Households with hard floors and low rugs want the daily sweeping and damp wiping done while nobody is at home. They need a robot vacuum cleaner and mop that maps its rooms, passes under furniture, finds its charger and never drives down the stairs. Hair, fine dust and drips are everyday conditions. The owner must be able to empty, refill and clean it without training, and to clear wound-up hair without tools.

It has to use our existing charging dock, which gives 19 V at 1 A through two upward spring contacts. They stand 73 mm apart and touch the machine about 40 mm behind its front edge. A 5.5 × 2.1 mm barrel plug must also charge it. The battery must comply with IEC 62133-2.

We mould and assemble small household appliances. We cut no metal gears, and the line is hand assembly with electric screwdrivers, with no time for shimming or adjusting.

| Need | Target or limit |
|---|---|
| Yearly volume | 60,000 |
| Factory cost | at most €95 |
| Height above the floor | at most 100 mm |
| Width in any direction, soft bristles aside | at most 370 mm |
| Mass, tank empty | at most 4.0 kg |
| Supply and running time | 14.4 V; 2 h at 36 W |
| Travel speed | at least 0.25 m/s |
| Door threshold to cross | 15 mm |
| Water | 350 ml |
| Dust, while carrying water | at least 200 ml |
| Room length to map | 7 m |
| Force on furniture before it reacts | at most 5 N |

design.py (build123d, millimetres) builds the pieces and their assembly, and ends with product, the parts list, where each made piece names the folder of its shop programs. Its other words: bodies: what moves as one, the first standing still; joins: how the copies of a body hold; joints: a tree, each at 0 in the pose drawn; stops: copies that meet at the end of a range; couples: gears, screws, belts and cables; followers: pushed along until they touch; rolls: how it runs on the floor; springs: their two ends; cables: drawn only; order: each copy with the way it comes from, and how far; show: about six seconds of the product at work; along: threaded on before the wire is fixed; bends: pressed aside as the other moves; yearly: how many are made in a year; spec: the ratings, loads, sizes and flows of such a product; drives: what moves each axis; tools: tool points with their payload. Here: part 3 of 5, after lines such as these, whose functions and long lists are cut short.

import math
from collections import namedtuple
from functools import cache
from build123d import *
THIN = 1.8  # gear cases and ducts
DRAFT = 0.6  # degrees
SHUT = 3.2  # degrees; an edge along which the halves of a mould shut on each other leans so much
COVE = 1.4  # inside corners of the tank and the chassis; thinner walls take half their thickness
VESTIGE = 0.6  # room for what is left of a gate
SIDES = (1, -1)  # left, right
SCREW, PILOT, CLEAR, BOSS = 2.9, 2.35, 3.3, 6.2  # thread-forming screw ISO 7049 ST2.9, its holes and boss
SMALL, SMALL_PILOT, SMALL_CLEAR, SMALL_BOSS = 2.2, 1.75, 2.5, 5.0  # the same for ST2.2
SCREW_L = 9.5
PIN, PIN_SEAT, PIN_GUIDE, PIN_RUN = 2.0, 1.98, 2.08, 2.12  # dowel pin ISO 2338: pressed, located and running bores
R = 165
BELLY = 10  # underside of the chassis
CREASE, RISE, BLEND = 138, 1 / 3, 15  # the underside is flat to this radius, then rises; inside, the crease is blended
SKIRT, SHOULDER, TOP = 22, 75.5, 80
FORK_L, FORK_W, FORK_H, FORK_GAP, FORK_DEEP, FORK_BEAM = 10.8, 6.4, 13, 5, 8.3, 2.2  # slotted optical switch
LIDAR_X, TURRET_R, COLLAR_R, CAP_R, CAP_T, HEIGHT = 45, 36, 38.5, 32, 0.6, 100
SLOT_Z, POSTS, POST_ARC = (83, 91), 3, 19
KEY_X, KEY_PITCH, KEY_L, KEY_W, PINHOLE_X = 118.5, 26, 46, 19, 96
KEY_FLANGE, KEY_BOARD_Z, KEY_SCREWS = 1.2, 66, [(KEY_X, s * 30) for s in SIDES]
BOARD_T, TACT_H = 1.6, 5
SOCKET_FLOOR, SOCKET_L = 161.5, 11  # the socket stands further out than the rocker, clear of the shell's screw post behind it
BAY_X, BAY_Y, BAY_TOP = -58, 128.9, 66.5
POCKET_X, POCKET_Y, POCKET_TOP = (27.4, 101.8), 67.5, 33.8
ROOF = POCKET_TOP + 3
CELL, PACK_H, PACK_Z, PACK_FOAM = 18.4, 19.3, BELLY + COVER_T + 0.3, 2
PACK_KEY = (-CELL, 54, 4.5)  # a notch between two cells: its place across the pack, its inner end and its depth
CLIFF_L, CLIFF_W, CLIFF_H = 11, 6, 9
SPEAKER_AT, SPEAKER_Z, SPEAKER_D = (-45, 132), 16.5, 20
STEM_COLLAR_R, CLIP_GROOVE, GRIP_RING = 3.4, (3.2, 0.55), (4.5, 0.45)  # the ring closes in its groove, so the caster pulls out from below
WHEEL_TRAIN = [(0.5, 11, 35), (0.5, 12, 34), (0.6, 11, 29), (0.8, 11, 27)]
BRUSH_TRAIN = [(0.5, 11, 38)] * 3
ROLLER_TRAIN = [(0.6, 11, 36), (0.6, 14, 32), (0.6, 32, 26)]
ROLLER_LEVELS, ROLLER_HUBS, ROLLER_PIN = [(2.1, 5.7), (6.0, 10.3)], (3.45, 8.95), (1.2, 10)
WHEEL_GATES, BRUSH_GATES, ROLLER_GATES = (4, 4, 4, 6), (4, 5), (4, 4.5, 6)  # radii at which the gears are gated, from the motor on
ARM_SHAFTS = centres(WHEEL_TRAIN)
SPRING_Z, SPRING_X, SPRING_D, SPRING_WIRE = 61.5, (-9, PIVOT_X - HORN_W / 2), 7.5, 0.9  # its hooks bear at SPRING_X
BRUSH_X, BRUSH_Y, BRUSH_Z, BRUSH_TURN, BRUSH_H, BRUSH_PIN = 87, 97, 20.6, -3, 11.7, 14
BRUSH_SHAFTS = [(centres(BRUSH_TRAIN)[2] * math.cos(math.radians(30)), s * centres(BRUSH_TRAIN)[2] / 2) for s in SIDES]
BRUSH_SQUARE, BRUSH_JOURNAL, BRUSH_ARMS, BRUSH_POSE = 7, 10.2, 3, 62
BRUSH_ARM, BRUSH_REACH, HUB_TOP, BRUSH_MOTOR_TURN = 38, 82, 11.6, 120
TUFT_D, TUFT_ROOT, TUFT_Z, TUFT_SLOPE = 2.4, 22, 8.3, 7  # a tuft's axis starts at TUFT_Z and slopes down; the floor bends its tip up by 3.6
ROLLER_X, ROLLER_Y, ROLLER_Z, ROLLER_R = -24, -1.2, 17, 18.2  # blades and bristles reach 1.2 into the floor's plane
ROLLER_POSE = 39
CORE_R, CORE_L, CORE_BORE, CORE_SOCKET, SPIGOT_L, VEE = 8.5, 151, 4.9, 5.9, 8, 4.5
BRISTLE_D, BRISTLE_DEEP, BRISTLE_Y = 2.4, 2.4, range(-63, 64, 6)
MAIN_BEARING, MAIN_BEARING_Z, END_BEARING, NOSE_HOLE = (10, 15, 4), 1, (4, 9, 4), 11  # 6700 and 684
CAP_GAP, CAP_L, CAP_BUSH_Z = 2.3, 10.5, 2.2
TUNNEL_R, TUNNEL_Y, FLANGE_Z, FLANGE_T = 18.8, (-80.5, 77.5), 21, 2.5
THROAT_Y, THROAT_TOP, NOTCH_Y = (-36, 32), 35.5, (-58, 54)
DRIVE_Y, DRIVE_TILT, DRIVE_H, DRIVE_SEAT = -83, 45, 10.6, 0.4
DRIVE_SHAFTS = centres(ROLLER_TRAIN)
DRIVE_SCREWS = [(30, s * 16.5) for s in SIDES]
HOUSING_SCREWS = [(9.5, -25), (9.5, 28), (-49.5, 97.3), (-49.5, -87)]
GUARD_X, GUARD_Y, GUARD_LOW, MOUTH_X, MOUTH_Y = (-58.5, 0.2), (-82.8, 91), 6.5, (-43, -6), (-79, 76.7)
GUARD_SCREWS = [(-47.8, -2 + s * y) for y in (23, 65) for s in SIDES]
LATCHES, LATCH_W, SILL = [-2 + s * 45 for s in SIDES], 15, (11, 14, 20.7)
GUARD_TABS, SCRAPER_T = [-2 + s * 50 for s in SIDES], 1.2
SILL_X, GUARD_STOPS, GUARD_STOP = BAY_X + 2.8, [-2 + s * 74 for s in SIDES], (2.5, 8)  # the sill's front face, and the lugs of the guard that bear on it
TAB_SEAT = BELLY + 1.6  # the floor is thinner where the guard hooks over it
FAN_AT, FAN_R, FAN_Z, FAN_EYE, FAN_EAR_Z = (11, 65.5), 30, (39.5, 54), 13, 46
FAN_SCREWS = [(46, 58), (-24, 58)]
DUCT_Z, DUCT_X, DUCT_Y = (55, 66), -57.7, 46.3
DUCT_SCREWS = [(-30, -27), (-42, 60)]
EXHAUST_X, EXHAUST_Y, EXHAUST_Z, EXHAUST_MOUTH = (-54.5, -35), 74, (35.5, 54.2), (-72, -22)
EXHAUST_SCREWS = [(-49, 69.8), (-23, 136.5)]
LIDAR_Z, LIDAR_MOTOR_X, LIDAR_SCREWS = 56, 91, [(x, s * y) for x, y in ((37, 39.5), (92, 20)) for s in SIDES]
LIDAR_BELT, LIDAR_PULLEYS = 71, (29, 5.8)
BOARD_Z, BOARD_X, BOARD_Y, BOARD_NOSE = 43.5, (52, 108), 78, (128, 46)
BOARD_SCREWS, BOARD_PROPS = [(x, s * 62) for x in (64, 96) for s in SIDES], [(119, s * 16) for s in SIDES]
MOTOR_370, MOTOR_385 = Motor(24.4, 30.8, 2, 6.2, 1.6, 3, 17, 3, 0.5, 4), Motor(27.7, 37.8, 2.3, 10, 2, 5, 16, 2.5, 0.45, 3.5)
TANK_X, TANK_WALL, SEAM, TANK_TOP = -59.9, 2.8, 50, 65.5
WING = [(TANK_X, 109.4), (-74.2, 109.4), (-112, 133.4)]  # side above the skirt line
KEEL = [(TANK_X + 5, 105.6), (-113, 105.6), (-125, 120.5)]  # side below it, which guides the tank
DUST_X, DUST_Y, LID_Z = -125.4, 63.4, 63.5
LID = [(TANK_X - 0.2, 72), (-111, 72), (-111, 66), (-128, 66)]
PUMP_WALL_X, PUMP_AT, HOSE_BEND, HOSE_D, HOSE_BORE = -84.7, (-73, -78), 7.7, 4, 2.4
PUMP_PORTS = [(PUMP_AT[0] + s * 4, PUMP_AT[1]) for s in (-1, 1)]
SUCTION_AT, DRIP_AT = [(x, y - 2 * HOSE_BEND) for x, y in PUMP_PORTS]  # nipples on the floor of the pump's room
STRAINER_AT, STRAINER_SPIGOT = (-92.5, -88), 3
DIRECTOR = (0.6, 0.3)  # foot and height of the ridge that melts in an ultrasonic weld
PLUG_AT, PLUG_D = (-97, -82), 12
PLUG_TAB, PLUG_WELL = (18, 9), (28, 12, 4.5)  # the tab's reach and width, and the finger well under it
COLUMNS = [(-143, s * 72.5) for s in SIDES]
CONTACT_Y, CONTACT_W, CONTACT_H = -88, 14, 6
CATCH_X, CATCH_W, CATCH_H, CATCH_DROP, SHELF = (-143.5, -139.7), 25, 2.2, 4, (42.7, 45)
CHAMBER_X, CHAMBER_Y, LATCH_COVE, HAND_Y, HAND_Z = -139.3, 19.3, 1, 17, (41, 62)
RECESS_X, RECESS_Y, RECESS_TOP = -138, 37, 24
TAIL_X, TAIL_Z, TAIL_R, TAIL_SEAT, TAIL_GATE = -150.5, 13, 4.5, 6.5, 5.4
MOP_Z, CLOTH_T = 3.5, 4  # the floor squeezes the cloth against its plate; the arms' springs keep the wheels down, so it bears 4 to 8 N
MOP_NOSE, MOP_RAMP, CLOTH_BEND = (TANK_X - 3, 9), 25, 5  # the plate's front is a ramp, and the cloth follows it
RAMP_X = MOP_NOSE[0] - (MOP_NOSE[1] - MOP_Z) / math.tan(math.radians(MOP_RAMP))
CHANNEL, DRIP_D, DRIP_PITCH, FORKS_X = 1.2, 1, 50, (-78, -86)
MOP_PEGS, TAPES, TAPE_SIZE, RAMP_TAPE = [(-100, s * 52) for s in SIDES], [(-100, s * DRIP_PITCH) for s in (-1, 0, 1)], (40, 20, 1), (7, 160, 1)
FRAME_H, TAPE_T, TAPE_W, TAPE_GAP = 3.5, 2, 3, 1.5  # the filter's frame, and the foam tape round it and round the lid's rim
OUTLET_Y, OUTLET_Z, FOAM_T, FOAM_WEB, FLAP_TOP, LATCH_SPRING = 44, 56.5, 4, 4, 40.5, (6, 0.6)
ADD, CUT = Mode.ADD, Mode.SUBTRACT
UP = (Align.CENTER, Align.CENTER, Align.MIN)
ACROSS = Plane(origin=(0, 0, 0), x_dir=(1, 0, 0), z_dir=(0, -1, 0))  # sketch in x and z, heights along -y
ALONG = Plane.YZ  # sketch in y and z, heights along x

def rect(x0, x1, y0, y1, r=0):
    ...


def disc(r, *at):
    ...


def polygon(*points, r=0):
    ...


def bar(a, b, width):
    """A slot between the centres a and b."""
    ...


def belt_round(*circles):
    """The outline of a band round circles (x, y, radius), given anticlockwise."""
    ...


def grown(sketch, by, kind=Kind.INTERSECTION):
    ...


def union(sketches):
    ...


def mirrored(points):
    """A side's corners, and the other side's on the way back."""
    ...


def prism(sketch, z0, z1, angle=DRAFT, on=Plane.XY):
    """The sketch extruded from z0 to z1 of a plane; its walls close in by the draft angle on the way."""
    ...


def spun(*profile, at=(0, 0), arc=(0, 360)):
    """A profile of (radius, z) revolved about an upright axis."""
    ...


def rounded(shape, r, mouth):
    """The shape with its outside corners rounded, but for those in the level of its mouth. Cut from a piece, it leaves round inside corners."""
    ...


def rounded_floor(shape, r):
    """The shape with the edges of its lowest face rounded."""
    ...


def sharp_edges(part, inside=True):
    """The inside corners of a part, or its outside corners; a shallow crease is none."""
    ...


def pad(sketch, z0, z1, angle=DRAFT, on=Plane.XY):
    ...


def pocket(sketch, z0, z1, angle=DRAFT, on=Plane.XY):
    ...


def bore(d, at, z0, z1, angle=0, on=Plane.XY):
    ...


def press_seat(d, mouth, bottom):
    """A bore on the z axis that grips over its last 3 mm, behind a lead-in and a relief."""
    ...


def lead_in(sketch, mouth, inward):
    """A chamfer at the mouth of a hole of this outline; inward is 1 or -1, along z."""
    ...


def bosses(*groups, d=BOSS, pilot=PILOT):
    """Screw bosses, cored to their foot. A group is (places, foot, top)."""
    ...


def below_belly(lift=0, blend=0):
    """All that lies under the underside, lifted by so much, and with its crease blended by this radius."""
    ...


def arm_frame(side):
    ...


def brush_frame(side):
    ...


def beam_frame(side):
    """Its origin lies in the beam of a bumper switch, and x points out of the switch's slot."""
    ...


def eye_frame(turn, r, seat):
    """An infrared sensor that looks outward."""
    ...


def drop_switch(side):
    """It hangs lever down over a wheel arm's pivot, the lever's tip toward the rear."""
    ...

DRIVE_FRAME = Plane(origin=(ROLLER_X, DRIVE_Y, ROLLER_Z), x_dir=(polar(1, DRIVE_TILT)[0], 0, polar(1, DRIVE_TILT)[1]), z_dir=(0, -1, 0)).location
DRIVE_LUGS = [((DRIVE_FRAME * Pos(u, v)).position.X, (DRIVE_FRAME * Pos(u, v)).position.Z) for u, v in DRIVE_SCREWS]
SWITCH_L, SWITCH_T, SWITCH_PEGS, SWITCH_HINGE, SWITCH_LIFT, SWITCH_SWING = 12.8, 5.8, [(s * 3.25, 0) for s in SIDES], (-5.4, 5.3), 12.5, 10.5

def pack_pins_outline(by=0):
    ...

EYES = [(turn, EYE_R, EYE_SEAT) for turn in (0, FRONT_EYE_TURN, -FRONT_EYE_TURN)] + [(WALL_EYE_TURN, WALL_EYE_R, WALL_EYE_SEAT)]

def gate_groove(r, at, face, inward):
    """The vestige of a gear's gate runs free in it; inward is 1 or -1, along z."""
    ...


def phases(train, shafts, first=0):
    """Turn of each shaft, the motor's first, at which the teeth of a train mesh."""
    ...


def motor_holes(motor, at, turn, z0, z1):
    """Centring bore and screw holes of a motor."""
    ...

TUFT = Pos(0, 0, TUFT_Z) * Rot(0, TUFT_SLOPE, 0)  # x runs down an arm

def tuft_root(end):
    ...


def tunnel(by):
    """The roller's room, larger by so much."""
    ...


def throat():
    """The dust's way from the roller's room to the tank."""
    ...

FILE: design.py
@cache
def make_roller_housing():
    t, top, low = FLANGE_T, FLANGE_Z + FLANGE_T, BELLY + 0.3
    rear, front, cap_y = ROLLER_X - TUNNEL_R, ROLLER_X + TUNNEL_R, ROLLER_Y + CORE_L / 2 + CAP_GAP + CAP_L
    with BuildPart() as housing:
        roots = [(4, -25), (4, 28), (-49.5, 92), (-49.5, -81)]
        pad(union([rect(BAY_X + 3.1, 5.5, DRIVE_Y, GUARD_Y[1] + 2.8)] + [bar(at, root, 7) for at, root in zip(HOUSING_SCREWS, roots)]), FLANGE_Z, top, 0)
        add(tunnel(t))
        # the throat and its plate; walls that hang down to the guard, and the pocket of the bearing cap
        pad(rect(BAY_X + 2, ROLLER_X, THROAT_Y[0] - t, THROAT_Y[1] + t), FLANGE_Z, THROAT_TOP + t, SHUT)
        pad(rect(BAY_X + 0.1, BAY_X + 3.2, *NOTCH_Y), FLANGE_Z, DUCT_Z[0] - 0.2)
        pad(rect(rear + 0.3, front + THIN, DRIVE_Y, TUNNEL_Y[1] + t), FLANGE_Z, low)
        pad(rect(ROLLER_X - 8.5, ROLLER_X + 8.5, TUNNEL_Y[1], cap_y + 3.3), FLANGE_Z, low + 2)
        pad(rect(ROLLER_X - 8.5, ROLLER_X + 8.5, TUNNEL_Y[1], cap_y + 3.3), FLANGE_Z, ROLLER_Z + 6.1 + t)
        fillet([edge for edge in sharp_edges(housing.part) if edge.length > 4 * t and edge.center().Z > FLANGE_Z - 1 and edge.center().Y > DRIVE_Y + 1], t / 2)
        # end wall, with lugs for the gear case
        (x0, z0), (x1, z1) = sorted(DRIVE_LUGS)
        lugs = polygon((rear + 0.3, FLANGE_Z), (x1 + 3.6, FLANGE_Z), (x1 + 3.4, z1 + 3.6), (-7, z1 + 5), (x0 + 5, 40), (x0 + 3.6, z0 + 3.6), (x0 - 3.6, z0 + 3.6), (x0 - 9, 38), (rear + 4, 31))
        add(prism(lugs, -DRIVE_Y, -DRIVE_Y - 3, 0, ACROSS) & prism(rect(-70, 30, DRIVE_Y - 5, DRIVE_Y + 2.6), FLANGE_Z, 60))
        pad(rect(rear + 0.5, front + THIN - 0.2, DRIVE_Y, DRIVE_Y + 1), FLANGE_Z, low, 0)
        bosses((DUCT_SCREWS[:1], THROAT_TOP + 0.5, DUCT_Z[0]), (DUCT_SCREWS[1:], THROAT_TOP, DUCT_Z[0]), (FAN_SCREWS[1:], THROAT_TOP + 1, FAN_EAR_Z), (EXHAUST_SCREWS[:1], top - 1, EXHAUST_Z[0]))
        pad(disc(BOSS / 2, DUCT_SCREWS[1]), THROAT_TOP, top - 1, -DRAFT)
        add([rounded(tunnel(0), t / 2, BELLY), throat()], mode=CUT)
        pocket(rect(rear - 1, front + 0.1, *TUNNEL_Y), BELLY, ROLLER_Z)
        pocket(rect(rear - 1, rear + 1, TUNNEL_Y[0] + 0.1, TUNNEL_Y[1] - 0.1), BELLY, FLANGE_Z, 0)
        pocket(rect(ROLLER_X - 6.3, ROLLER_X + 6.3, TUNNEL_Y[1] - 2, cap_y + 0.35), BELLY, ROLLER_Z + 6.1)
        pocket(disc(NOSE_HOLE / 2, (ROLLER_X, ROLLER_Z)) + disc(CLEAR / 2, *DRIVE_LUGS), -DRIVE_Y + 1, -DRIVE_Y - 3.2, 0, ACROSS)
        bore(CLEAR, HOUSING_SCREWS, FLANGE_Z, top)
    return housing.part


def drive_outline(by=0):
    return belt_round((0, 0, 11 + by), (DRIVE_SHAFTS[1], 0, 13.9 + by)) + bar((DRIVE_SHAFTS[1], 0), (DRIVE_SHAFTS[0], 0), 2 * (13.9 + by))


def make_roller_motor_plate():
    pins, (_, outer, width) = [(u, 0) for u in DRIVE_SHAFTS[1:3]], MAIN_BEARING
    with BuildPart() as plate:
        pad(drive_outline() + bar(*DRIVE_SCREWS, 7), 0, THIN, 0)
        pad(disc(2.1, *pins), 1, ROLLER_HUBS[0] - 0.15)
        pad(disc(outer / 2 + 1.8), 1, MAIN_BEARING_Z + width, 1.5)
        bore(PIN_SEAT, pins, ROLLER_PIN[0], DRIVE_H)
        gate_groove(ROLLER_GATES[0], pins[0], THIN, -1)
        press_seat(outer - 0.06, MAIN_BEARING_Z + width, MAIN_BEARING_Z)
        pocket(disc(outer / 2 - 0.9) + disc(CLEAR / 2, *DRIVE_SCREWS), 0, 10, 0)
        pad(disc(11, (DRIVE_SHAFTS[0], 0)), 0, -DRIVE_SEAT, 0)
        motor_holes(MOTOR_385, (DRIVE_SHAFTS[0], 0), 90, -DRIVE_SEAT, THIN)
    return plate.part


def make_roller_gear_case():
    pins, top = [(u, 0) for u in DRIVE_SHAFTS[1:3]], DRIVE_H + THIN
    with BuildPart() as case:
        pad(drive_outline(), THIN, top)
        pad(union([bar((u, v), (u, 0.8 * v), BOSS) for u, v in DRIVE_SCREWS]), THIN, top)
        add(rounded(prism(drive_outline(-1.7), THIN, DRIVE_H), THIN / 2, THIN), mode=CUT)
        bore(PILOT + 0.08, DRIVE_SCREWS, THIN, top - 1.2, 0.5)
        for r, at in zip(ROLLER_GATES[1:], (pins[1], (0, 0))):
            gate_groove(r, at, DRIVE_H, 1)
        # blind seats of the pins, and the stub in the output gear's bearing
        face, (stub, _, width) = ROLLER_LEVELS[1][1], END_BEARING
        pad(disc(2.1, *pins), DRIVE_H, ROLLER_HUBS[1] + 0.15)
        bore(PIN_GUIDE, pins, THIN, sum(ROLLER_PIN) + 0.15)
        for at in pins:
            lead_in(disc(PIN_GUIDE / 2, at), ROLLER_HUBS[1] + 0.15, 1)
        pad(disc(2.7), DRIVE_H, face, 0)
        pad(disc(stub / 2 - 0.01), face, face - width + 0.6, 0)
        pad(disc(stub / 2 - 0.01), face - width + 0.6, face - width + 0.1, 30)
    return case.part


def latch_widths():
    """The sides of the guard's latches lean, since the mould shuts along them"""
    return prism(union([rect(-57.5, -45, y - LATCH_W / 2, y + LATCH_W / 2) for y in LATCHES]), GUARD_LOW - 1, FLANGE_Z, SHUT)


def make_roller_guard():
    (rear, front), (y0, y1) = GUARD_X, GUARD_Y
    with BuildPart() as guard:
        section = polygon((front, BELLY - 0.4), (-4.5, GUARD_LOW), (-51, GUARD_LOW), (rear, BELLY - 1.4), (rear, BELLY), (-1.6, BELLY), (-1.6, TAB_SEAT), (front, TAB_SEAT))
        add(prism(section, -y0, -y1, 0, ACROSS) & prism(rect(rear - 5, front + 5, y0, y1), 0, 20, 0))
        pocket(rect(*MOUTH_X, *MOUTH_Y, 1), 0, 20, 0)
        pad(rect(ROLLER_X - 5, ROLLER_X + 5, 79.5, 81.5) + rect(ROLLER_X - 5, ROLLER_X + 5, 84, 86), BELLY - 1, ROLLER_Z - 6.1, 0)  # holds the bearing cap up
        tab = polygon((-1.6, TAB_SEAT), (front, TAB_SEAT), (front, TAB_SEAT + 0.15), (1.9, TAB_SEAT + 0.15), (1.9, TAB_SEAT + 1.5), (-1.6, TAB_SEAT + 1.5))
        add([prism(tab, -y - 6, -y + 6, 0, ACROSS) for y in GUARD_TABS])
        # two lugs take the floor's drag to the sill, so the tabs stay hooked
        thick, wide = GUARD_STOP
        lugs = union([rect(SILL_X + 0.3, SILL_X + 0.3 + thick, y - wide / 2, y + wide / 2) for y in GUARD_STOPS])
        pad(lugs, BELLY, SILL[1] - 0.5)
        chamfer(guard.edges(Select.LAST).group_by(Axis.Z)[-1].group_by(Axis.X)[0], 0.5)
        # two latches: a hairpin spring with a finger tab and a barb that lies over the chassis's sill
        pocket(union([rect(rear - 2, -49.25, y - 14.5, y + 14.5, 1) for y in LATCHES]), GUARD_LOW, BELLY + 1, 1.2)
        barb = SILL[1] + 0.1
        hairpin = polygon((-48.1, BELLY - 1), (-48.3, 20.3), (-53.8, 20.3), (-53.9, barb + 3.6), (-55.85, barb + 0.6), (-55.85, barb), (-54, barb), (-54.1, GUARD_LOW + 0.3), (-52.9, GUARD_LOW + 0.3), (-52.7, 19.1),
                          (-49.5, 19.1), (-49.3, BELLY - 1))
        add(prism(hairpin, -R, R, 0, ACROSS) & latch_widths())
        bore(4.7, GUARD_SCREWS, 0, GUARD_LOW + 1.9)
        bore(SMALL_CLEAR, GUARD_SCREWS, 0, 20)
    return guard.part


def scraper_back():
    """Plan of what the scraper and its clamp lay on the guard."""
    return union([rect(-46.5, MOUTH_X[0], MOUTH_Y[0] + 0.4, MOUTH_Y[1] - 0.4)] + [bar(at, (-45.9, at[1]), SMALL_BOSS + 0.6) for at in GUARD_SCREWS])


def make_scraper():
    x, top = MOUTH_X[0], BELLY + SCRAPER_T
    with BuildPart() as scraper:
        pad(scraper_back(), BELLY, top, 0)
        lip = polygon((x - 1, BELLY), (x + 0.3, BELLY), (x + 3.6, 0), (x + 4.4, 0), (x + 1.3, top), (x - 1, top))  # it rests on the floor
        pad(lip, -MOUTH_Y[0] - 0.4, -MOUTH_Y[1] + 0.4, 0, ACROSS)
        bore(SMALL_CLEAR, GUARD_SCREWS, BELLY, top)
    return scraper.part


def make_scraper_clamp():
    """Also the rear wall of the roller's room and the floor of its throat"""
    foot, top, x = BELLY + SCRAPER_T, FLANGE_Z - 0.3, MOUTH_X[0]
    with BuildPart() as clamp:
        pad(union([rect(x - 2.6, x, MOUTH_Y[0] + 0.4, MOUTH_Y[1] - 0.4)] + [bar(at, (x - 3, at[1]), SMALL_BOSS + 0.3) for at in GUARD_SCREWS]), top, foot)
        pad(rect(-54, x - 1, *THROAT_Y), top, top - THIN, 0)
        bore(SMALL_PILOT + 0.1, GUARD_SCREWS, foot, top - 1.2, DRAFT)
    return clamp.part


# ================================================================ air ducts
def duct_outline(by=0):
    neck = DUCT_X + 4.5
    funnel = belt_round((neck, DUCT_Y, 0), (neck, -DUCT_Y, 0), (*FAN_AT, FAN_EYE + 4)) + rect(DUCT_X - 10, neck, -DUCT_Y, DUCT_Y)
    return (grown(funnel, by) if by else funnel) & rect(DUCT_X + 3 * min(by, 0), R, -R, R)


def make_inlet_duct():
    floor, top = DUCT_Z
    with BuildPart() as duct:
        pad(duct_outline() + rect(DUCT_X, DUCT_X + 2, -DUCT_Y - 4, DUCT_Y + 4), floor, top)
        roots = [(-34, -21), (-38, 53)]
        pad(union([bar(at, root, 7) for at, root in zip(DUCT_SCREWS, roots)]), floor + THIN, floor, 0)
        add(rounded_floor(prism(duct_outline(-THIN), top, floor + THIN), THIN / 2), mode=CUT)
        pocket(disc(FAN_EYE, FAN_AT) + disc(CLEAR / 2, *DUCT_SCREWS), floor, floor + 3, 0)
    return duct.part

def make_inlet_duct_lid():
    top = DUCT_Z[1]
    with BuildPart() as lid:
        pad(duct_outline() + rect(DUCT_X, DUCT_X + 2, -DUCT_Y - 4, DUCT_Y + 4), top + THIN, top)
        lip = (duct_outline(-THIN - 0.1) - duct_outline(-THIN - 1.5)) & rect(DUCT_X + 0.05, R, -R, R)
        pad(lip + rect(DUCT_X + 0.05, DUCT_X + 1.6, THIN + 0.3 - DUCT_Y, DUCT_Y - THIN - 0.3), top, LID_Z, 1)
    return lid.part


def exhaust_outline(by=0):
    (x0, x1), (m0, m1) = EXHAUST_X, EXHAUST_MOUTH
    flare = polygon((x0, EXHAUST_Y), (x1, EXHAUST_Y), (x1, 131), (m1, 144), (m1, R + 10), (m0, R + 10), (m0, 141), (x0, 130), r=2 * THIN)
    return (grown(flare, by) if by else flare) & disc(R - 3.4 - 3 * min(by, 0))


def make_exhaust_duct():
    floor, top = EXHAUST_Z
    with BuildPart() as duct:
        pad(exhaust_outline(), floor, top)
        roots = [(-49, 76), (-28, 141.5)]
        pad(union([bar(at, root, 7) for at, root in zip(EXHAUST_SCREWS, roots)]), floor + THIN, floor, 0)
        add(rounded(prism(exhaust_outline(-THIN), top, floor + THIN), THIN / 2, top), mode=CUT)
        pocket(rect(EXHAUST_X[1] - 5, EXHAUST_X[1] + 2, FAN_AT[1] + FAN_R - 17.5, FAN_AT[1] + FAN_R - 1.5), top, FAN_Z[0] + 1.5)
        bore(CLEAR, EXHAUST_SCREWS, floor, floor + 3)
    return duct.part


def make_exhaust_duct_lid():
    top = EXHAUST_Z[1]
    with BuildPart() as lid:
        pad(exhaust_outline(), top, top + THIN, 0)
        pad((exhaust_outline(-THIN - 0.1) - exhaust_outline(-THIN - 1.4)) & disc(R - 5), top, top - 1.2, 0)
    return lid.part


def gasket(width, height, web, t):
    with BuildPart() as foam:
        extrude(rect(-width / 2 - web, width / 2 + web, -height / 2 - web, height / 2 + web, 2) - rect(-width / 2, width / 2, -height / 2, height / 2, 1), t)
    return foam.part


def make_throat_gasket():
    return gasket(THROAT_Y[1] - THROAT_Y[0], THROAT_TOP - SILL[2], FOAM_WEB, FOAM_T)


def make_duct_gasket():
    return gasket(2 * OUTLET_Y, 6, FOAM_WEB, FOAM_T)


def make_fan_gasket():
    with BuildPart() as foam:
        extrude(disc(FAN_EYE + 4) - disc(FAN_EYE), 1.5)
    return foam.part


def make_battery_pad():
    with BuildPart() as foam:
        extrude(rect(-10, 10, -45, 45, 3), PACK_FOAM)
    return foam.part


# ================================================================ circuit boards, bare
def main_board_outline():
    (x0, x1), (nose, half) = BOARD_X, BOARD_NOSE
    return mirrored([(x0, BOARD_Y), (x1, BOARD_Y), (x1, half), (nose, half)])


BOARD_CLEAR = 8  # holes round the lidar's posts


def make_main_board():
    with BuildPart() as board:
        extrude(polygon(*main_board_outline(), r=2), BOARD_T)
        bore(3.2, BOARD_SCREWS, 0, BOARD_T)
        bore(BOARD_CLEAR, LIDAR_SCREWS[2:], 0, BOARD_T)
    return board.part


def key_board_outline():
    return mirrored([(KEY_X - 10, 34), (KEY_X + 10, 34)])


def make_button_board():
    with BuildPart() as board:
        extrude(polygon(*key_board_outline(), r=2), BOARD_T)
        bore(2.4, KEY_SCREWS, 0, BOARD_T)
    return board.part


# ================================================================ water tank
def tank_plan(side_line=WING, by=0):
    return polygon(*mirrored([(side_line[0][0] - by, side_line[0][1] - by), *((x - by / 3, y - by) for x, y in side_line[1:]), (-R - 20, side_line[-1][1] - by)])) & disc(R - by)


def under_wings(by=0):
    """What the chassis takes from the tank's lower corners; the tank's rim hangs on outside it."""
    return rect(-R, 0, -R, R) - polygon(*mirrored([(0, KEEL[0][1] - by), *((x - by / 3, y - by) for x, y in KEEL), (-R - 20, KEEL[-1][1] - by)]))


def partitions(by=0):
    """Walls round the dust and the pump, thicker by so much on each side."""
    t, corner = TANK_WALL - 0.4, 3
    dust = rect(DUST_X - t - by, 0, -DUST_Y - t - by, DUST_Y + t + by, corner + t + by) - rect(DUST_X + by, 0, by - DUST_Y, DUST_Y - by, corner - by)
    pump = rect(PUMP_WALL_X - t / 2 - by, PUMP_WALL_X + t / 2 + by, -DUST_Y - 1, -R)
    return (dust + pump) & tank_plan(by=1)


def latch_chamber(by=0):
    t = TANK_WALL - 0.4
    return (rect(-R, CHAMBER_X + t + by, -CHAMBER_Y - t - by, CHAMBER_Y + t + by) - rect(-R - 5, CHAMBER_X - by, by - CHAMBER_Y, CHAMBER_Y - by)) & disc(R - 1)


def contact_notch(way):
    """Where the pump's contacts pass into the dry room: in the top (1) or in the tub (-1). Its sides lean for the mould"""
    return prism(rect(TANK_X - 4, 0, CONTACT_Y - CONTACT_W / 2, CONTACT_Y + CONTACT_W / 2), SEAM + way * CONTACT_H / 2, SEAM - way, -SHUT)


def director(plans, face, way):
    """Ridges that melt into the other piece in an ultrasonic weld."""
    add([prism(plan, face, face + way * DIRECTOR[1], 30) for plan in plans])


def tail_recess(by=0):
    return rect(-R - 20, RECESS_X + by, -RECESS_Y - by, RECESS_Y + by, 6 + by) & disc(R - 2.9 + 0.8 * by)


def hand_notch(end):
    """Opening for the finger on the latch, from the seam to this level. Its sides lean for the mould"""
    start = SEAM + math.copysign(1, SEAM - end)
    return prism(rect(-R - 40, -R + 6, -HAND_Y - 0.3, HAND_Y + 0.3), start, end, SHUT)


def dust_inlet():
    return rect(THROAT_Y[0] + 1, THROAT_Y[1] - 1, SILL[2] + 0.5, THROAT_TOP - 0.5, 2)


@cache
def make_tank_tub():
    t, floor = TANK_WALL, BELLY + TANK_WALL
    roof = RECESS_TOP + t
    with BuildPart() as tub:
        pad(tank_plan(), SEAM, BELLY - 1)
        add([below_belly(), prism(under_wings() & (disc(R - 2.7) + rect(-103.6, 0, -R, R)), SKIRT, 0, -DRAFT)], mode=CUT)
        # rooms of water, dust, pump and latch, between the partitions and over the rear recess; columns that take the top's pegs
        inside = prism(tank_plan(by=t), SEAM, BELLY) - below_belly(t, BLEND) - prism(under_wings(t), SKIRT + t, 0, -DRAFT) - prism(tail_recess(t + 0.2), BELLY, roof)
        latch, *rooms = (inside - prism(partitions(0.4), floor - 0.5, SEAM) - prism(latch_chamber(0.2), roof - 0.5, SEAM)).solids().sort_by(Axis.X)
        add([rounded(latch, LATCH_COVE, SEAM), *(rounded(room, COVE, SEAM) for room in rooms)], mode=CUT)
        add(prism(disc(3.1, *COLUMNS) + union([bar(at, (at[0] * 1.012, at[1] * 1.012), 3) for at in COLUMNS]), BELLY, SEAM, 0.5) - below_belly(1))
        # seat and stops of the latch's spring, seat of the pump, nipples of its hoses, sockets of the mop's pegs
        pad(disc(2.2, (TAIL_X, 0)), roof - 0.5, roof + 4)
        pad(union([rect(TAIL_X - 5, TAIL_X + 5, s * 11, s * 12.6) for s in SIDES]), roof - 0.5, SHELF[0] - CATCH_DROP)
        pad(disc(9.2, PUMP_AT) - disc(7.62, PUMP_AT), floor - 0.5, floor + 3, 0)
        pad(disc(HOSE_BORE / 2 + 0.15, SUCTION_AT, DRIP_AT), floor - 0.5, floor + 6, 0)
        pad(disc(4.4, *MOP_PEGS), floor - 0.5, BELLY + 6 + 2)
        add(rounded(prism(tail_recess(), BELLY - 1, RECESS_TOP), COVE, BELLY - 1), mode=CUT)
        pad(disc(TAIL_SEAT + THIN, (TAIL_X, 0)), RECESS_TOP + 0.5, 16)
        bore(2 * TAIL_SEAT + 0.08, [(TAIL_X, 0)], 15.5, RECESS_TOP, 1)
        bore(1.8, [(TAIL_X + s * TAIL_GATE, 0) for s in SIDES], RECESS_TOP, RECESS_TOP + VESTIGE, 5)  # for the gate of the rear roller's holder, either way round
        x, y = MOP_PEGS[0]
        pocket(bar((x, y - 0.6), (x, y + 0.6), 5.25) + disc(5.25 / 2, MOP_PEGS[1]), BELLY, BELLY + 6, 0)  # one socket is a slot, so both pegs go in
        bore(1.1, [SUCTION_AT, DRIP_AT], BELLY, floor + 6)
        bore(STRAINER_SPIGOT, [STRAINER_AT], BELLY, floor)
        bore(2.5, COLUMNS, SEAM, 24, 0.5)
        pocket(dust_inlet(), TANK_X + 1, TANK_X - 4, 0, ALONG)
        add([hand_notch(HAND_Z[0]), contact_notch(-1)], mode=CUT)
    return tub.part


def lid_outline(by=0):
    return polygon(*mirrored([(x + (by if k == 0 else -by), y + by) for k, (x, y) in enumerate(LID)]), r=1.5)


def plug_tab(by=0):
    reach, width = PLUG_TAB
    return rect(0, reach + by, -width / 2 - by, width / 2 + by, 2)


def finger_well(by=0):
    reach, width, _ = PLUG_WELL
    return Pos(*PLUG_AT) * rect(PLUG_D / 2 + 5.5 - by, reach + by, -width / 2 - by, width / 2 + by, 2.5 + by)


def lid_bed():
    """What lies under the lid's recess: it slopes gently from the roof, and meets the dust chamber's wall in a cove"""
    under = TANK_TOP - TANK_WALL
    with BuildPart() as bed:
        pad(grown(lid_outline(2.2), 3, Kind.ARC), under + 0.1, LID_Z - 2, 65)
        pad(grown(rect(DUST_X, 0, -DUST_Y, DUST_Y, 3), TANK_WALL - 0.3, Kind.ARC) & rect(-R, TANK_X - 1, -R, R), under, SEAM + 5)
        fillet(sharp_edges(bed.part), COVE)
        add(prism(tank_plan(by=1.3), 0, TOP, 0), mode=Mode.INTERSECT)
    return bed.part


@cache
def make_tank_top():
    t = TANK_WALL
    under = TANK_TOP - t
    with BuildPart() as top:
        pad(tank_plan(), SEAM, TANK_TOP)
        fillet([edge for edge in top.faces().sort_by(Axis.Z)[-1].edges().filter_by(GeomType.LINE) if abs(edge.center().Y) > WING[0][1] - 1], 4)
        add(spun((R - 1.3, TANK_TOP + 0.1), (R + 1, TANK_TOP - 2.2), (R + 1, TANK_TOP + 0.1)), mode=CUT)
        # rooms of latch, water and pump, between the walls that meet the tub's; the well of the filter under its lid
        walls = prism(partitions(0.15) + rect(DUST_X, TANK_X - 1, -DUST_Y, DUST_Y) + latch_chamber(0.15), under + 0.5, SEAM)
        latch, *rooms = (prism(tank_plan(by=t), SEAM, under) - walls).solids().sort_by(Axis.X)
        add([rounded(latch, LATCH_COVE, SEAM), *(rounded(room, COVE, SEAM) for room in rooms)], mode=CUT)
        add(lid_bed())
        pad(disc(2.7, *COLUMNS), under + 0.5, SEAM)
        pad(disc(1.2, *COLUMNS), SEAM, SEAM - 4, 0)
        pad(disc(1.8, *[(-105, s * 117) for s in SIDES]), under + 0.5, SEAM)
        pad(disc(1.6, *[(-146, s * 27) for s in SIDES]), under + 0.5, under - 6)
        pad(disc(PLUG_D / 2 + 5, PLUG_AT), under + 0.5, under - 1.7)
        pad(finger_well(2.2), under + 0.5, TANK_TOP - PLUG_WELL[2] - 2.2)
        outer, inner = (t - DIRECTOR[0]) / 2, (DIRECTOR[0] - t + 0.4) / 2
        director([tank_plan(by=outer) - tank_plan(by=t - outer), partitions(inner) & tank_plan(by=t / 2), latch_chamber(inner) & disc(R - t / 2)], SEAM, -1)
        pocket(lid_outline(0.2) + rect(TANK_X - 2, TANK_X + 1, -LID[0][1] - 0.2, LID[0][1] + 0.2), TANK_TOP, LID_Z, 0)
        add(rounded_floor(prism(filter_outline(TAPE_GAP + 0.06), LID_Z, SEAM + t), COVE), mode=CUT)
        pocket(filter_outline(-1.7), SEAM, SEAM + 3, 0)
        pocket(rect(TANK_X - 4, TANK_X + 1, -OUTLET_Y, OUTLET_Y), LID_Z, OUTLET_Z)
        bore(PLUG_D + 6.4, [PLUG_AT], TANK_TOP, TANK_TOP - 1.8)
        bore(PLUG_D, [PLUG_AT], SEAM, TANK_TOP)
        pocket(Pos(*PLUG_AT) * plug_tab(0.2), TANK_TOP, TANK_TOP - 1.8, 0)
        pocket(finger_well(), TANK_TOP, TANK_TOP - PLUG_WELL[2], 3)
        panel = lambda by: rect(-R - 10, CHAMBER_X + 3 + by, -CHAMBER_Y - 2 - by, CHAMBER_Y + 2 + by, 5 + by)
        pocket((panel(0.8) - panel(0)) & disc(R - 1.6), TANK_TOP, TANK_TOP - 0.4, 0)  # seam round the latch
        pocket(rect(CATCH_X[0] - 0.05, CATCH_X[1] - 0.05, -CATCH_W / 2 - 0.3, CATCH_W / 2 + 0.3), under - 1, TANK_TOP, 0)
        add([hand_notch(HAND_Z[1]), contact_notch(1)], mode=CUT)
    return top.part


def filter_outline(by=0):
    inset = TAPE_GAP + 0.3 - by
    return rect(DUST_X + inset, TANK_X - TANK_WALL - inset, inset - DUST_Y, DUST_Y - inset, 3 + by)


def outlet_gap():
    return rect(TANK_X - 10, TANK_X + 5, -OUTLET_Y, OUTLET_Y)


def make_tank_lid():
    with BuildPart() as lid:
        pad(lid_outline(), LID_Z, TANK_TOP, 0)
        # a rim that carries its seal and holds the filter down
        pad(filter_outline() - filter_outline(-1.6) - outlet_gap(), LID_Z, SEAM + TANK_WALL + FRAME_H)
        fillet(sharp_edges(lid.part), (TANK_TOP - LID_Z) / 2)
    return lid.part


def make_tank_latch():
    """A finger on its shelf draws its barb down out of the bay's roof; going in, the barb's ramp does so."""
    half, under = CHAMBER_Y - 0.45, TANK_TOP - TANK_WALL
    plan = rect(-R, CATCH_X[1], -half, half) & disc(R - 3.1)
    with BuildPart() as latch:
        add(rounded(prism(plan, SHELF[0], under), LATCH_COVE - 0.3, SHELF[0]))
        pocket(rect(-R, CATCH_X[0], 1.7 - half, half - 1.7), under, SHELF[1])
        (rear, front), peak = CATCH_X, BAY_TOP + CATCH_H
        barb = polygon((rear + 0.2, under - 1), (front - 0.25, under - 1), (front - 0.32, BAY_TOP - 0.4), (rear + 0.7, peak), (rear + 0.3, peak))
        pad(barb, -CATCH_W / 2, CATCH_W / 2, 0, ACROSS)
        pad(disc(2.2, (TAIL_X, 0)), SHELF[0], SHELF[0] - 2.5, 0)  # centres the spring
        pad(rect(-160.5, -159, -13, 13), SHELF[1], SHELF[1] + 1, 0)
    return latch.part


def make_fill_plug():
    """Its bead springs out under the tank's top. A finger lifts the tab and peels it out."""
    r = PLUG_D / 2
    with BuildPart() as plug:
        revolve(Plane.XZ * polygon((0, -0.1), (r + 3, -0.1), (r + 3, -1.8), (r + 0.3, -1.8), (r + 0.3, -4.6), (r + 0.7, -5.1), (r - 0.6, -7), (r - 1.8, -7), (r - 1.8, -2.2), (0, -2.2)))
        pad(plug_tab(), -1.8, -0.1, 0)
        pocket(union([rect(-6.5, 6.5, s * 1.2, s * 5, 1.5) for s in SIDES]), 0, -0.9, 0)  # leaves a rib
        bore(0.8, [(0, 0)], -3, 0)  # vent
    return plug.part


def make_tail_holder():
    with BuildPart() as holder:
        pad(disc(TAIL_SEAT), 15.5, RECESS_TOP, 1)
        pad(disc(TAIL_SEAT), 15.5, TAIL_Z - 2.6, 1)
        pocket(rect(-TAIL_R - 0.6, TAIL_R + 0.6, -3, 3, 1), TAIL_Z - 3, TAIL_Z + TAIL_R + 0.7)  # wide enough for the roller's gate
        bore(2 * TAIL_SEAT - 3.6, [(0, 0)], RECESS_TOP, TAIL_Z + TAIL_R + 2.5, 1)
        bore(PIN_SEAT, [(0, TAIL_Z)], -10, 10, 0, ACROSS)
    return holder.part


def make_tail_roller():
    with BuildPart() as roller:
        pad(disc(TAIL_R), -2.4, 2.4, 0)
        fillet(roller.edges().filter_by(GeomType.CIRCLE), 1.2)
        bore(PIN_RUN, [(0, 0)], -3, 3)
    return roller.part


def mop_outline(by=0):
    return polygon(*mirrored([(MOP_NOSE[0] + by, 101 + by), (-R, 101 + by)])) & disc(CREASE - 2 + by)


def tape_outline(size, by=0):
    length, width, _ = size
    return rect(-length / 2 - by, length / 2 + by, -width / 2 - by, width / 2 + by, 2)


RAMP = Pos(RAMP_X, 0, MOP_Z) * Rot(0, -MOP_RAMP, 0)  # x runs up the mop plate's ramp
RAMP_TAPE_AT = RAMP * Pos(5.5, 0)


def under_mop(lift=0):
    """All that lies under the mop plate, lifted by so much."""
    reach = 30
    profile = polygon((-R, -1), (RAMP_X + reach, -1), (RAMP_X + reach, MOP_Z + lift + reach * math.tan(math.radians(MOP_RAMP))), (RAMP_X, MOP_Z + lift), (-R, MOP_Z + lift))
    return prism(profile, -R, R, 0, ACROSS)


def drip_holes():
    return [(FORKS_X[1], DRIP_PITCH * (k - 1.5)) for k in range(4)]


def channels(width):
    """One leads from the strainer to the pump. The other forks twice, so that the way to each drip hole is the same."""
    (first, second), feed = FORKS_X, (DRIP_AT[0], 0)
    runs = [(STRAINER_AT, SUCTION_AT), (DRIP_AT, feed), (feed, (first, 0)), ((first, -DRIP_PITCH), (first, DRIP_PITCH))]
    for y in (-DRIP_PITCH, DRIP_PITCH):
        runs += [((first, y), (second, y)), ((second, y - DRIP_PITCH / 2), (second, y + DRIP_PITCH / 2))]
    return union([bar(a, b, width) for a, b in runs]) + disc(width / 2 + (STRAINER_SPIGOT - CHANNEL) / 2, STRAINER_AT)


def make_mop_plate():
    """Welded under the tank, whose floor closes its channels"""
    floor, (foot, _) = 3.2, DIRECTOR
    with BuildPart() as plate:
        pad(mop_outline(), BELLY, MOP_Z, 1)
        add(under_mop(), mode=CUT)
        add(prism(mop_outline(-1.7) - channels(CHANNEL + 2.8), BELLY, MOP_Z, 1) - under_mop(floor), mode=CUT)
        pocket(channels(CHANNEL), BELLY, BELLY - CHANNEL, 0)
        director([channels(CHANNEL + 0.8 + 2 * foot) - channels(CHANNEL + 0.8), (mop_outline(-0.5) - mop_outline(-0.5 - foot))], BELLY, 1)
        pad(disc(2.5, *MOP_PEGS), MOP_Z + floor, BELLY + 4.5, 0)
        pad(disc(2.5, *MOP_PEGS), BELLY + 4.5, BELLY + 5.5, 20)
        bore(2, MOP_PEGS, BELLY + 6, MOP_Z + floor, 1)
        # the tapes lie flush, so the cloth touches the drip holes
        beds = [Pos(*at) * tape_outline(TAPE_SIZE, 0.5) for at in TAPES] + [Pos(RAMP_TAPE_AT.position.X - 0.2, 0) * tape_outline(RAMP_TAPE, 0.3)]
        add(prism(union(beds[:-1]), 0, MOP_Z + TAPE_SIZE[2], 0), mode=CUT)
        add(prism(beds[-1], 0, BELLY, 0) & under_mop(RAMP_TAPE[2] / math.cos(math.radians(MOP_RAMP))), mode=CUT)
        bore(DRIP_D, drip_holes(), MOP_Z, BELLY)
    return plate.part


def cloth_fold():
    """Where the cloth's bend starts, and the length of its flap on the ramp."""
    slope = math.radians(MOP_RAMP)
    tangent = CLOTH_BEND * math.tan(slope / 2)
    return RAMP_X + (CLOTH_T - MOP_Z) / math.tan(slope) - tangent, (MOP_NOSE[1] - CLOTH_T) / math.sin(slope) - tangent


def make_mop_cloth():
    (start, flap), flat = cloth_fold(), mop_outline(1.5)
    half, axis = flat.bounding_box().max.Y, Axis((start, 0, CLOTH_T + CLOTH_BEND), (0, -1, 0))
    with BuildPart() as cloth:
        pad(flat & rect(-R, start, -R, R), 0, CLOTH_T, 0)
        revolve(Plane.YZ.offset(start) * rect(-half, half, 0, CLOTH_T), axis, MOP_RAMP)
        add(prism(rect(start, start + flap, -half, half), 0, CLOTH_T, 0).rotate(axis, MOP_RAMP))
    return cloth.part


def make_inlet_flap():
    """Glued along its top edge over the dust chamber's inlet."""
    with BuildPart() as flap:
        extrude(rect(THROAT_Y[0] - 1.5, THROAT_Y[1] + 1.5, SILL[2] - 2 - FLAP_TOP, 0, 2), 0.5)
    return flap.part


def coil(outer, wire, length):
    with BuildPart() as spring:
        extrude(disc(outer / 2) - disc(outer / 2 - wire), length)
    return spring.part


def make_arm_spring():
    """Drawn from the inside of one hook to that of the other. It pulls 18 N; its hooks are left out"""
    return coil(SPRING_D, SPRING_WIRE, SPRING_X[1] - SPRING_X[0])


def make_latch_spring():
    return coil(*LATCH_SPRING, SHELF[0] - RECESS_TOP - TANK_WALL)


# ================================================================ bought parts
def pan_screw(d, length, head, high, point):
    with BuildPart() as screw:
        revolve(Plane.XZ * polygon((0, -length), (d * (0.1 if point > 1 else 0.38), -length), (d / 2, point - length), (d / 2, 0), (head / 2, 0), (head / 2, 0.52 * high), (0.32 * head, high), (0, high)))
        pocket(rect(-0.26 * head, 0.26 * head, -0.3, 0.3) + rect(-0.3, 0.3, -0.26 * head, 0.26 * head), high, 0.4 * high, 0)
    return screw.part


def make_screw(length=SCREW_L):
    return pan_screw(SCREW, length, 5.5, 2.4, 2.3)


def make_small_screw():
    return pan_screw(SMALL, SCREW_L, 4.2, 1.8, 1.8)


def make_motor_screw(motor):
    head, high = {3: (5.6, 2.4), 2.5: (5, 2.1)}[motor.thread]
    return pan_screw(motor.thread, 5, head, high, 0.12 * motor.thread)


def make_pin(d, length):
    with BuildPart() as pin:
        Cylinder(d / 2, length, align=UP)
        chamfer(pin.edges().filter_by(GeomType.CIRCLE), 0.2)
    return pin.part


def make_knurled_pin(d, length):
    """The knurl at the end that goes in last is drawn as a plain band"""
    with BuildPart() as pin:
        add(make_pin(d, length))
        pad(disc(d / 2 + 0.035), 0.3, 3.1, 0)
    return pin.part


def make_bush(inner, outer, length):
    with BuildPart() as bush:
        extrude(disc(outer / 2) - disc(inner / 2 + 0.01), length)
        chamfer(bush.edges().filter_by(GeomType.CIRCLE), 0.06 * inner)
    return bush.part


def make_bearing_ring(inner, outer, width):
    with BuildPart() as ring:
        extrude(disc(outer / 2) - disc(inner / 2), width)
    return ring.part


def make_grip_ring():
    """An open ring of spring wire."""
    outer, wire = GRIP_RING
    with BuildPart() as ring:
        revolve(Plane.XZ * disc(wire / 2, ((outer - wire) / 2, wire / 2)), Axis.Z, 300)
    return ring.part


def make_motor(size, encoder=False):
    """Front face on z = 0, can below it."""
    can, length = size.can, size.length
    with BuildPart() as motor:
        pad(disc(can / 2), 0, 4 - length, 0)
        fillet(motor.faces().sort_by(Axis.Z)[-1].edges(), 0.8)
        pad(disc(can / 2 - 0.5), 4 - length, -length, 0)
        pad(disc(size.boss / 2), 0, size.boss_h, 0)
        pad(union([rect(s * 8, s * 8.5, -1.2, 1.2) for s in SIDES]), -length, -length - size.tabs, 0)  # terminals
        if encoder:
            pad(disc(can / 2 - 1), -length - 1, -length - 2.2, 0)
            pad(rect(-2, 2, 7.2, 9) + rect(-6, 6, -10, -7), -length - 2.2, -length - 5.5, 0)  # Hall sensor, socket
        bore(size.shaft + 0.04, [(0, 0)], size.boss_h, -length - 3 if encoder else 3 - length)
        bore(size.thread, [(s * size.spacing / 2, 0) for s in SIDES], 0, -size.depth)
    return motor.part


def make_motor_shaft(size, out, encoder=False):
    """The knurl under the pinion is left out"""
    length = size.length
    with BuildPart() as rotor:
        pad(disc(size.shaft / 2), out, -length - 5 if encoder else 3.1 - length, 0)
        chamfer(rotor.faces().sort_by(Axis.Z)[-1].edges(), 0.2)
        if encoder:
            pad(disc(6.5), -length - 2.6, -length - 5.2, 0)  # magnet disc
    return rotor.part


def make_switch_case():
    with BuildPart() as case:
        extrude(rect(-SWITCH_L / 2, SWITCH_L / 2, -1.5, 5, 0.4), SWITCH_T)
        bore(2, SWITCH_PEGS, 0, SWITCH_T)
        pad(union([rect(x - 0.25, x + 0.25, -5, -1.5) for x in (-5.08, 0, 5.08)]), SWITCH_T / 2 - 0.6, SWITCH_T / 2 + 0.6, 0)
        add([prism(disc(1.1, SWITCH_HINGE), z, z + 1.2, 0) for z in (0, SWITCH_T - 1.2)])
        bore(1.3, [SWITCH_HINGE], 0.4, SWITCH_T - 0.4)
    return case.part


def make_switch_lever():
    """About its hinge, lying along x."""
    with BuildPart() as lever:
        pad(disc(0.6), 0.5, SWITCH_T - 0.5, 0)
        pad(rect(0, 10.8, -0.15, 0.15), 1.3, SWITCH_T - 1.3, 0)
    return lever.part


def make_optical_switch():
    """A fork whose beam runs upright through the origin."""
    with BuildPart() as fork:
        pad(rect(FORK_BEAM - FORK_L, FORK_BEAM, -FORK_W / 2, FORK_W / 2), -FORK_H / 2, FORK_H / 2, 0)
        pocket(rect(FORK_BEAM - FORK_DEEP, FORK_BEAM, -FORK_W, FORK_W), -FORK_GAP / 2, FORK_GAP / 2, 0)
    return fork.part


def make_rocker_switch():
    with BuildPart() as switch:
        pad(rect(-9.55, 9.55, -6.45, 6.45), 0, -11, 0)
        pad(rect(-10.5, 10.5, -7.5, 7.5, 0.8), 0, 2, 0)
        pad(polygon((-8.3, 2), (8.3, 2), (8.3, 5), (0, 3.4), (-8.3, 3)), -5, 5, 0, ACROSS)
        pad(rect(-0.4, 0.4, -2.4, 2.4) + rect(6.6, 7.4, -2.4, 2.4), -11, -17, 0)
    return switch.part


def make_charging_socket():
    arm = polygon((5, -9), (6.95, -9), (6.95, -6), (7.5, -2.4), (7.5, -2.05), (6.15, -2.05), (6.15, -8), (5, -8))  # springs out behind a panel of 2
    with BuildPart() as socket:  # for a barrel plug 5.5 x 2.1
        pad(rect(-7, 7, -4, 4), 0, -1.6, 0)
        pad(rect(-5.3, 5.3, -4, 4), 0, -SOCKET_L, 0)
        add([Rot(0, 0, a) * prism(arm, -2, 2, 0, ACROSS) for a in (0, 180)])
        pad(rect(-9, 9, -4.8, 4.8, 0.8), 0, 2.2, 0)
        pocket(disc(3) - disc(1), 2.2, 1.2 - SOCKET_L, 0)
        pad(union([rect(5, 7, s * 1.3, s * 3.3) for s in SIDES]), 0.2 - SOCKET_L, 0.6 - SOCKET_L, 0)  # its lugs leave sideways
    return socket.part


def make_speaker():
    r = SPEAKER_D / 2
    with BuildPart() as speaker:  # it faces down
        revolve(Plane.XZ * polygon((0, 1.4), (r - 1.6, 0.5), (r - 1.6, 0), (r, 0), (r, 1), (7.3, 2.5), (5, 2.5), (5, 4), (0, 4)))
    return speaker.part


def make_infrared_sensor():
    """Emitter and receiver side by side, looking down."""
    with BuildPart() as sensor:
        extrude(rect(-CLIFF_L / 2, CLIFF_L / 2, -CLIFF_W / 2, CLIFF_W / 2), CLIFF_H)
        bore(3.2, [(s * 2.4, 0) for s in SIDES], 0, 1.5)
    return sensor.part


def make_battery():
    """Eight 18650 cells in a sleeve, with the protection board on top and its three contact pads flush with the sleeve."""
    with BuildPart() as pack:
        pad(union([disc(CELL / 2, *[(CELL * (k - 1.5), CELL / 2) for k in range(4)]), rect(-1.5 * CELL, 1.5 * CELL, 1.2, CELL - 1.2)]), -66.5, 66.5, 0, ACROSS)
        pad(rect(-1.5 * CELL, 1.5 * CELL, -66.5, 66.5), 0, PACK_H, 0)
        x, y, deep = PACK_KEY
        pocket(rect(x - 1.6, x + 1.6, y, R), PACK_H, PACK_H - deep, 0)
    return pack.part


def make_battery_connector():
    """Its flange bears under the pocket's roof. Its three sprung pins are drawn as the pack presses them in"""
    with BuildPart() as connector:
        pad(pack_pins_outline(), POCKET_TOP, ROOF, 0)
        pad(pack_pins_outline(1.5), POCKET_TOP, POCKET_TOP - 0.8, 0)
        pad(disc(1, (0, -4), (0, 0), (0, 4)), POCKET_TOP, PACK_Z + PACK_H, 0)
    return connector.part


def make_fan_housing():
    low, high = FAN_Z
    mouth = EXHAUST_X[1] - FAN_AT[0] + 0.05
    with BuildPart() as housing:
        pad(disc(FAN_R) + rect(mouth, 0, FAN_R - 19, FAN_R), low, high, 0)
        pad(disc(13), low, low - 15, 0)
        ears = [(x - FAN_AT[0], y - FAN_AT[1]) for x, y in FAN_SCREWS]
        pad(union([bar(at, (0.7 * at[0], 0.7 * at[1]), 7) for at in ears]), FAN_EAR_Z, FAN_EAR_Z + 2.2, 0)
        pocket(disc(FAN_R - 1.5) + rect(mouth - 1, 0, FAN_R - 17.5, FAN_R - 1.5), low + 1.5, high - 1.5, 0)
        bore(2 * FAN_EYE, [(0, 0)], high - 2, high)
        bore(3.05, [(0, 0)], low - 13, low + 2)
        bore(CLEAR, ears, low, high)
    return housing.part


def make_fan_impeller():
    low, high = FAN_Z[0] + 2, FAN_Z[1] - 2
    with BuildPart() as impeller:
        pad(disc(24), low, low + 1, 0)
        pad(union([Rot(0, 0, 40 * k) * bar((9, 3), (18, 15), 0.9) for k in range(9)]), low + 1, high - 1, 0)
        pad(disc(24) - disc(FAN_EYE - 1), high - 1, high, 0)
        pad(disc(4), low + 1, low + 6, 15)
        pad(disc(1.5), low, FAN_Z[0] - 12.9, 0)
    return impeller.part


def make_lidar_base():
    motor = (LIDAR_MOTOR_X - LIDAR_X, 0)
    ears = [(x - LIDAR_X, y) for x, y in LIDAR_SCREWS]
    with BuildPart() as base:
        pad(disc(35), LIDAR_Z, LIDAR_BELT - 1.6, 0)
        pad(belt_round((0, 0, 30), (*motor, 14)), LIDAR_BELT - 4, LIDAR_BELT - 1.6, 0)
        pad(disc(12.2, motor), LIDAR_Z, LIDAR_BELT - 4, 0)
        pad(union([bar(at, (0.7 * at[0], 0.7 * at[1]), 7) for at in ears]), LIDAR_Z, LIDAR_Z + 2.2, 0)
        bore(25.05, [(0, 0)], LIDAR_Z + 4, LIDAR_BELT)
        bore(2.04, [motor], LIDAR_Z + 4, LIDAR_BELT)
        bore(CLEAR, ears, LIDAR_Z, LIDAR_BELT)
    return base.part


def grooved(r, z):
    """Outer edge of a pulley for the lidar's belt, from below."""
    return (r + 0.2, z - 1.2), (r - 0.75, z - 0.8), (r - 0.75, z + 0.8), (r + 0.2, z + 1.2)


def make_lidar_head():
    eye = sum(SLOT_Z) / 2
    with BuildPart() as head:
        revolve(Plane.XZ * polygon((0, LIDAR_Z + 4.05), (12.5, LIDAR_Z + 4.05), (12.5, LIDAR_BELT - 1.2), *grooved(LIDAR_PULLEYS[0], LIDAR_BELT), (31, LIDAR_BELT + 2), (31, 93.5), (29.5, 95), (0, 95)))
        pocket(disc(2.5, (-11, eye)) + disc(3.6, (10, eye)), 24, 32, 0, ALONG)  # laser and lens
    return head.part


def make_lidar_pulley():
    with BuildPart() as pulley:
        revolve(Plane.XZ * polygon((0, LIDAR_Z + 4.05), (1, LIDAR_Z + 4.05), (1, LIDAR_BELT - 1.2), *grooved(LIDAR_PULLEYS[1], LIDAR_BELT), (0, LIDAR_BELT + 1.2)))
    return pulley.part


def make_lidar_belt():
    run = lambda by: belt_round((0, 0, LIDAR_PULLEYS[0] + by), (LIDAR_MOTOR_X - LIDAR_X, 0, LIDAR_PULLEYS[1] + by))
    with BuildPart() as belt:
        pad(run(0.6) - run(-0.75), LIDAR_BELT - 0.6, LIDAR_BELT + 0.6, 0)
    return belt.part


def make_tuft():
    """A bundle of bristles, drawn as the floor bends it."""
    mouth = Plane(TUFT * Plane.YZ.offset(BRUSH_ARM + 1).location)
    spread = [Wire.make_circle(r, Plane.YZ.offset(x).shift_origin((x, 0, r))) for x, r in ((58, 1.55), (BRUSH_REACH, 1.85))]
    with BuildPart() as tuft:
        add(tuft_root(BRUSH_ARM + 1))
        add(Solid.make_loft([Wire.make_circle(TUFT_D / 2, mouth), *spread], ruled=True))
    return tuft.part


def make_roller_tuft():
    """Bristles folded round a wire staple, which bites into the hole's wall; the staple isn't drawn"""
    r, tip = BRISTLE_D / 2 + 0.03, 2.2
    high = math.sqrt(ROLLER_R ** 2 - tip ** 2) - CORE_R
    with BuildPart() as tuft:
        revolve(Plane.XZ * polygon((0, -BRISTLE_DEEP), (r, -BRISTLE_DEEP), (r, 0.2), (tip, high), (0, high)))
    return tuft.part


def make_filter():
    seat = SEAM + TANK_WALL
    with BuildPart() as cartridge:
        pad(filter_outline(), seat, seat + FRAME_H, 0)
        pad(filter_outline(-2.1), seat, seat - 10, 0)
        pocket(union([rect(DUST_X + 7, TANK_X - 8.5, y - 1, y + 1) for y in range(-54, 55, 4)]), seat + FRAME_H, seat - 8, 0)  # pleats
        pad(Pos((DUST_X + TANK_X) / 2, 0) * rect(-12, 12, -0.6, 0.6), seat + FRAME_H, LID_Z - 0.5, 0)  # tab to pull it out by
    return cartridge.part


def make_foam_tape(round_lid):
    """Wound round the filter's frame, or round the lid's rim on three sides"""
    band = filter_outline(TAPE_T) - filter_outline()
    with BuildPart() as tape:
        extrude(band - outlet_gap() if round_lid else band, TAPE_W)
        if round_lid:
            add(Pos(0, 0, TAPE_W - LID_Z) * make_tank_lid(), mode=CUT)  # it follows the cove at the rim's root
    return tape.part


def make_pump():
    """Its sprung outlet valve holds ten times the full tank's head, so nothing siphons."""
    ports = [(x - PUMP_AT[0], 0) for x, _ in PUMP_PORTS]
    with BuildPart() as pump:
        pad(disc(7.55), BELLY + TANK_WALL, 37, 0)
        pad(disc(HOSE_BORE / 2 + 0.15, *ports), 37, SEAM - HOSE_BEND - 0.3, 0)
        bore(1.5, ports, 33, SEAM)
        pocket(rect(-4, 4, -0.75, 0.75), 33, 34.5, 0)
    return pump.part


def make_hose():
    """From the pump's port over a bend and down onto its nipple, toward -x."""
    top = SEAM - HOSE_BEND
    with BuildPart() as hose:
        with BuildLine(Plane.XZ) as way:
            Line((0, 37.5), (0, top))
            ThreePointArc((0, top), (-HOSE_BEND, SEAM), (-2 * HOSE_BEND, top))
            Line((-2 * HOSE_BEND, top), (-2 * HOSE_BEND, BELLY + TANK_WALL + 1))
        sweep(Plane.XY.offset(37.5) * (disc(HOSE_D / 2) - disc(HOSE_BORE / 2)), way.line)
    return hose.part


def make_strainer():
    floor = BELLY + TANK_WALL
    with BuildPart() as strainer:
        pad(disc(5), floor, floor + 4, 0)
        pad(disc(STRAINER_SPIGOT / 2 + 0.025), floor, BELLY + 0.2, 0)
        bore(1.5, [(0, 0)], BELLY, floor + 2.4)
        pocket(rect(-6, 6, -0.8, 0.8) + rect(-0.8, 0.8, -6, 6), floor + 0.8, floor + 2.4, 0)
    return strainer.part


def make_contact_plate():
    """Two pads; it faces +x, with its flange inside the tank."""
    with BuildPart() as plate:
        pad(rect(-CONTACT_W / 2, CONTACT_W / 2, -CONTACT_H / 2, CONTACT_H / 2), 0, -TANK_WALL - 0.1, 0, ALONG)
        pad(rect(-CONTACT_W / 2 - 1, CONTACT_W / 2 + 1, -CONTACT_H / 2 - 1, CONTACT_H / 2 + 1), -TANK_WALL - 0.1, -4, 0, ALONG)
    return plate.part


def make_contact_pins():
    """Its flanges straddle the bay's wall. Its two sprung pins are drawn as the tank presses them in"""
    with BuildPart() as block:
        pad(rect(-CONTACT_W / 2, CONTACT_W / 2, -CONTACT_H / 2, CONTACT_H / 2), 1.4, 9, 0, ALONG)
        add([prism(rect(-CONTACT_W / 2 - 2, CONTACT_W / 2 + 2, -CONTACT_H / 2, CONTACT_H / 2), x, x + 1, 0, ALONG) for x in (1.2, 4.55)])
        pad(disc(0.9, (-3.5, 0), (3.5, 0)), 1.4, 0, 0, ALONG)
    return block.part


def make_hook_tape(size):
    """The hook half is glued to the plate and the loop half sewn to the cloth; they are drawn as one"""
    with BuildPart() as tape:
        extrude(tape_outline(size), size[2])
    return tape.part


# ================================================================ where things lie
def turned(frame, at, turn, z=0):
    return frame * Pos(*at, z) * Rot(0, 0, turn)


def spots(points, z, down=False):
    """Screws that go in from above, or from below."""
    return [Pos(x, y, z) * Rot(180 * down, 0, 0) for x, y in points]


def motor_screw_spots(motor_frame, size, wall):
    return [motor_frame * Pos(s * size.spacing / 2, 0, wall) for s in SIDES]


ARMS, BRUSHES = [arm_frame(s) for s in SIDES], [brush_frame(s) for s in SIDES]

ARM_AT, DRIVE_AT, BRUSH_AT = [(u, 0) for u in ARM_SHAFTS], [(u, 0) for u in DRIVE_SHAFTS], [(0, 0), *BRUSH_SHAFTS, (0, 0)]
BRUSH_RATIO, DRIVE_RATIO = (math.prod(-wheel / pinion for _, pinion, wheel in train) for train in (BRUSH_TRAIN, ROLLER_TRAIN))
ARM_PHASE, DRIVE_PHASE = phases(WHEEL_TRAIN, ARM_AT), phases(ROLLER_TRAIN, DRIVE_AT, (-ROLLER_POSE - DRIVE_TILT - phases(ROLLER_TRAIN, DRIVE_AT)[-1]) * DRIVE_RATIO)
BRUSH_PHASES = [phases(BRUSH_TRAIN, BRUSH_AT, (s * (BRUSH_POSE - BRUSH_TURN) - phases(BRUSH_TRAIN, BRUSH_AT)[-1]) * BRUSH_RATIO) for s in SIDES]
WHEEL_MOTORS = [turned(arm, ARM_AT[0], 90) for arm in ARMS]
BRUSH_MOTORS = [turned(frame, (0, 0), BRUSH_MOTOR_TURN, BRUSH_H + THIN) * Rot(180, 0, 0) for frame in BRUSHES]
ROLLER_MOTOR = turned(DRIVE_FRAME, DRIVE_AT[0], 90, -DRIVE_SEAT)
SIDE_BRUSHES = [Pos(BRUSH_X, s * BRUSH_Y) * Rot(0, 0, s * BRUSH_POSE) for s in SIDES]
ROLLER = Pos(ROLLER_X, ROLLER_Y, ROLLER_Z) * Rot(0, ROLLER_POSE, 0)
ROLLER_ENDS = [Plane(origin=(0, s * CORE_L / 2, 0), x_dir=(1, 0, 0), z_dir=(0, s, 0)).location for s in SIDES]
ROLLER_CAP = Pos(ROLLER_X, ROLLER_Y, ROLLER_Z) * ROLLER_ENDS[0] * Pos(0, 0, CAP_GAP)
SWITCHES, BEAMS = [drop_switch(s) for s in SIDES], [beam_frame(s) for s in SIDES]
DOCK_EYE, *FRONT_EYES, WALL_EYE = [eye_frame(*eye) for eye in EYES]
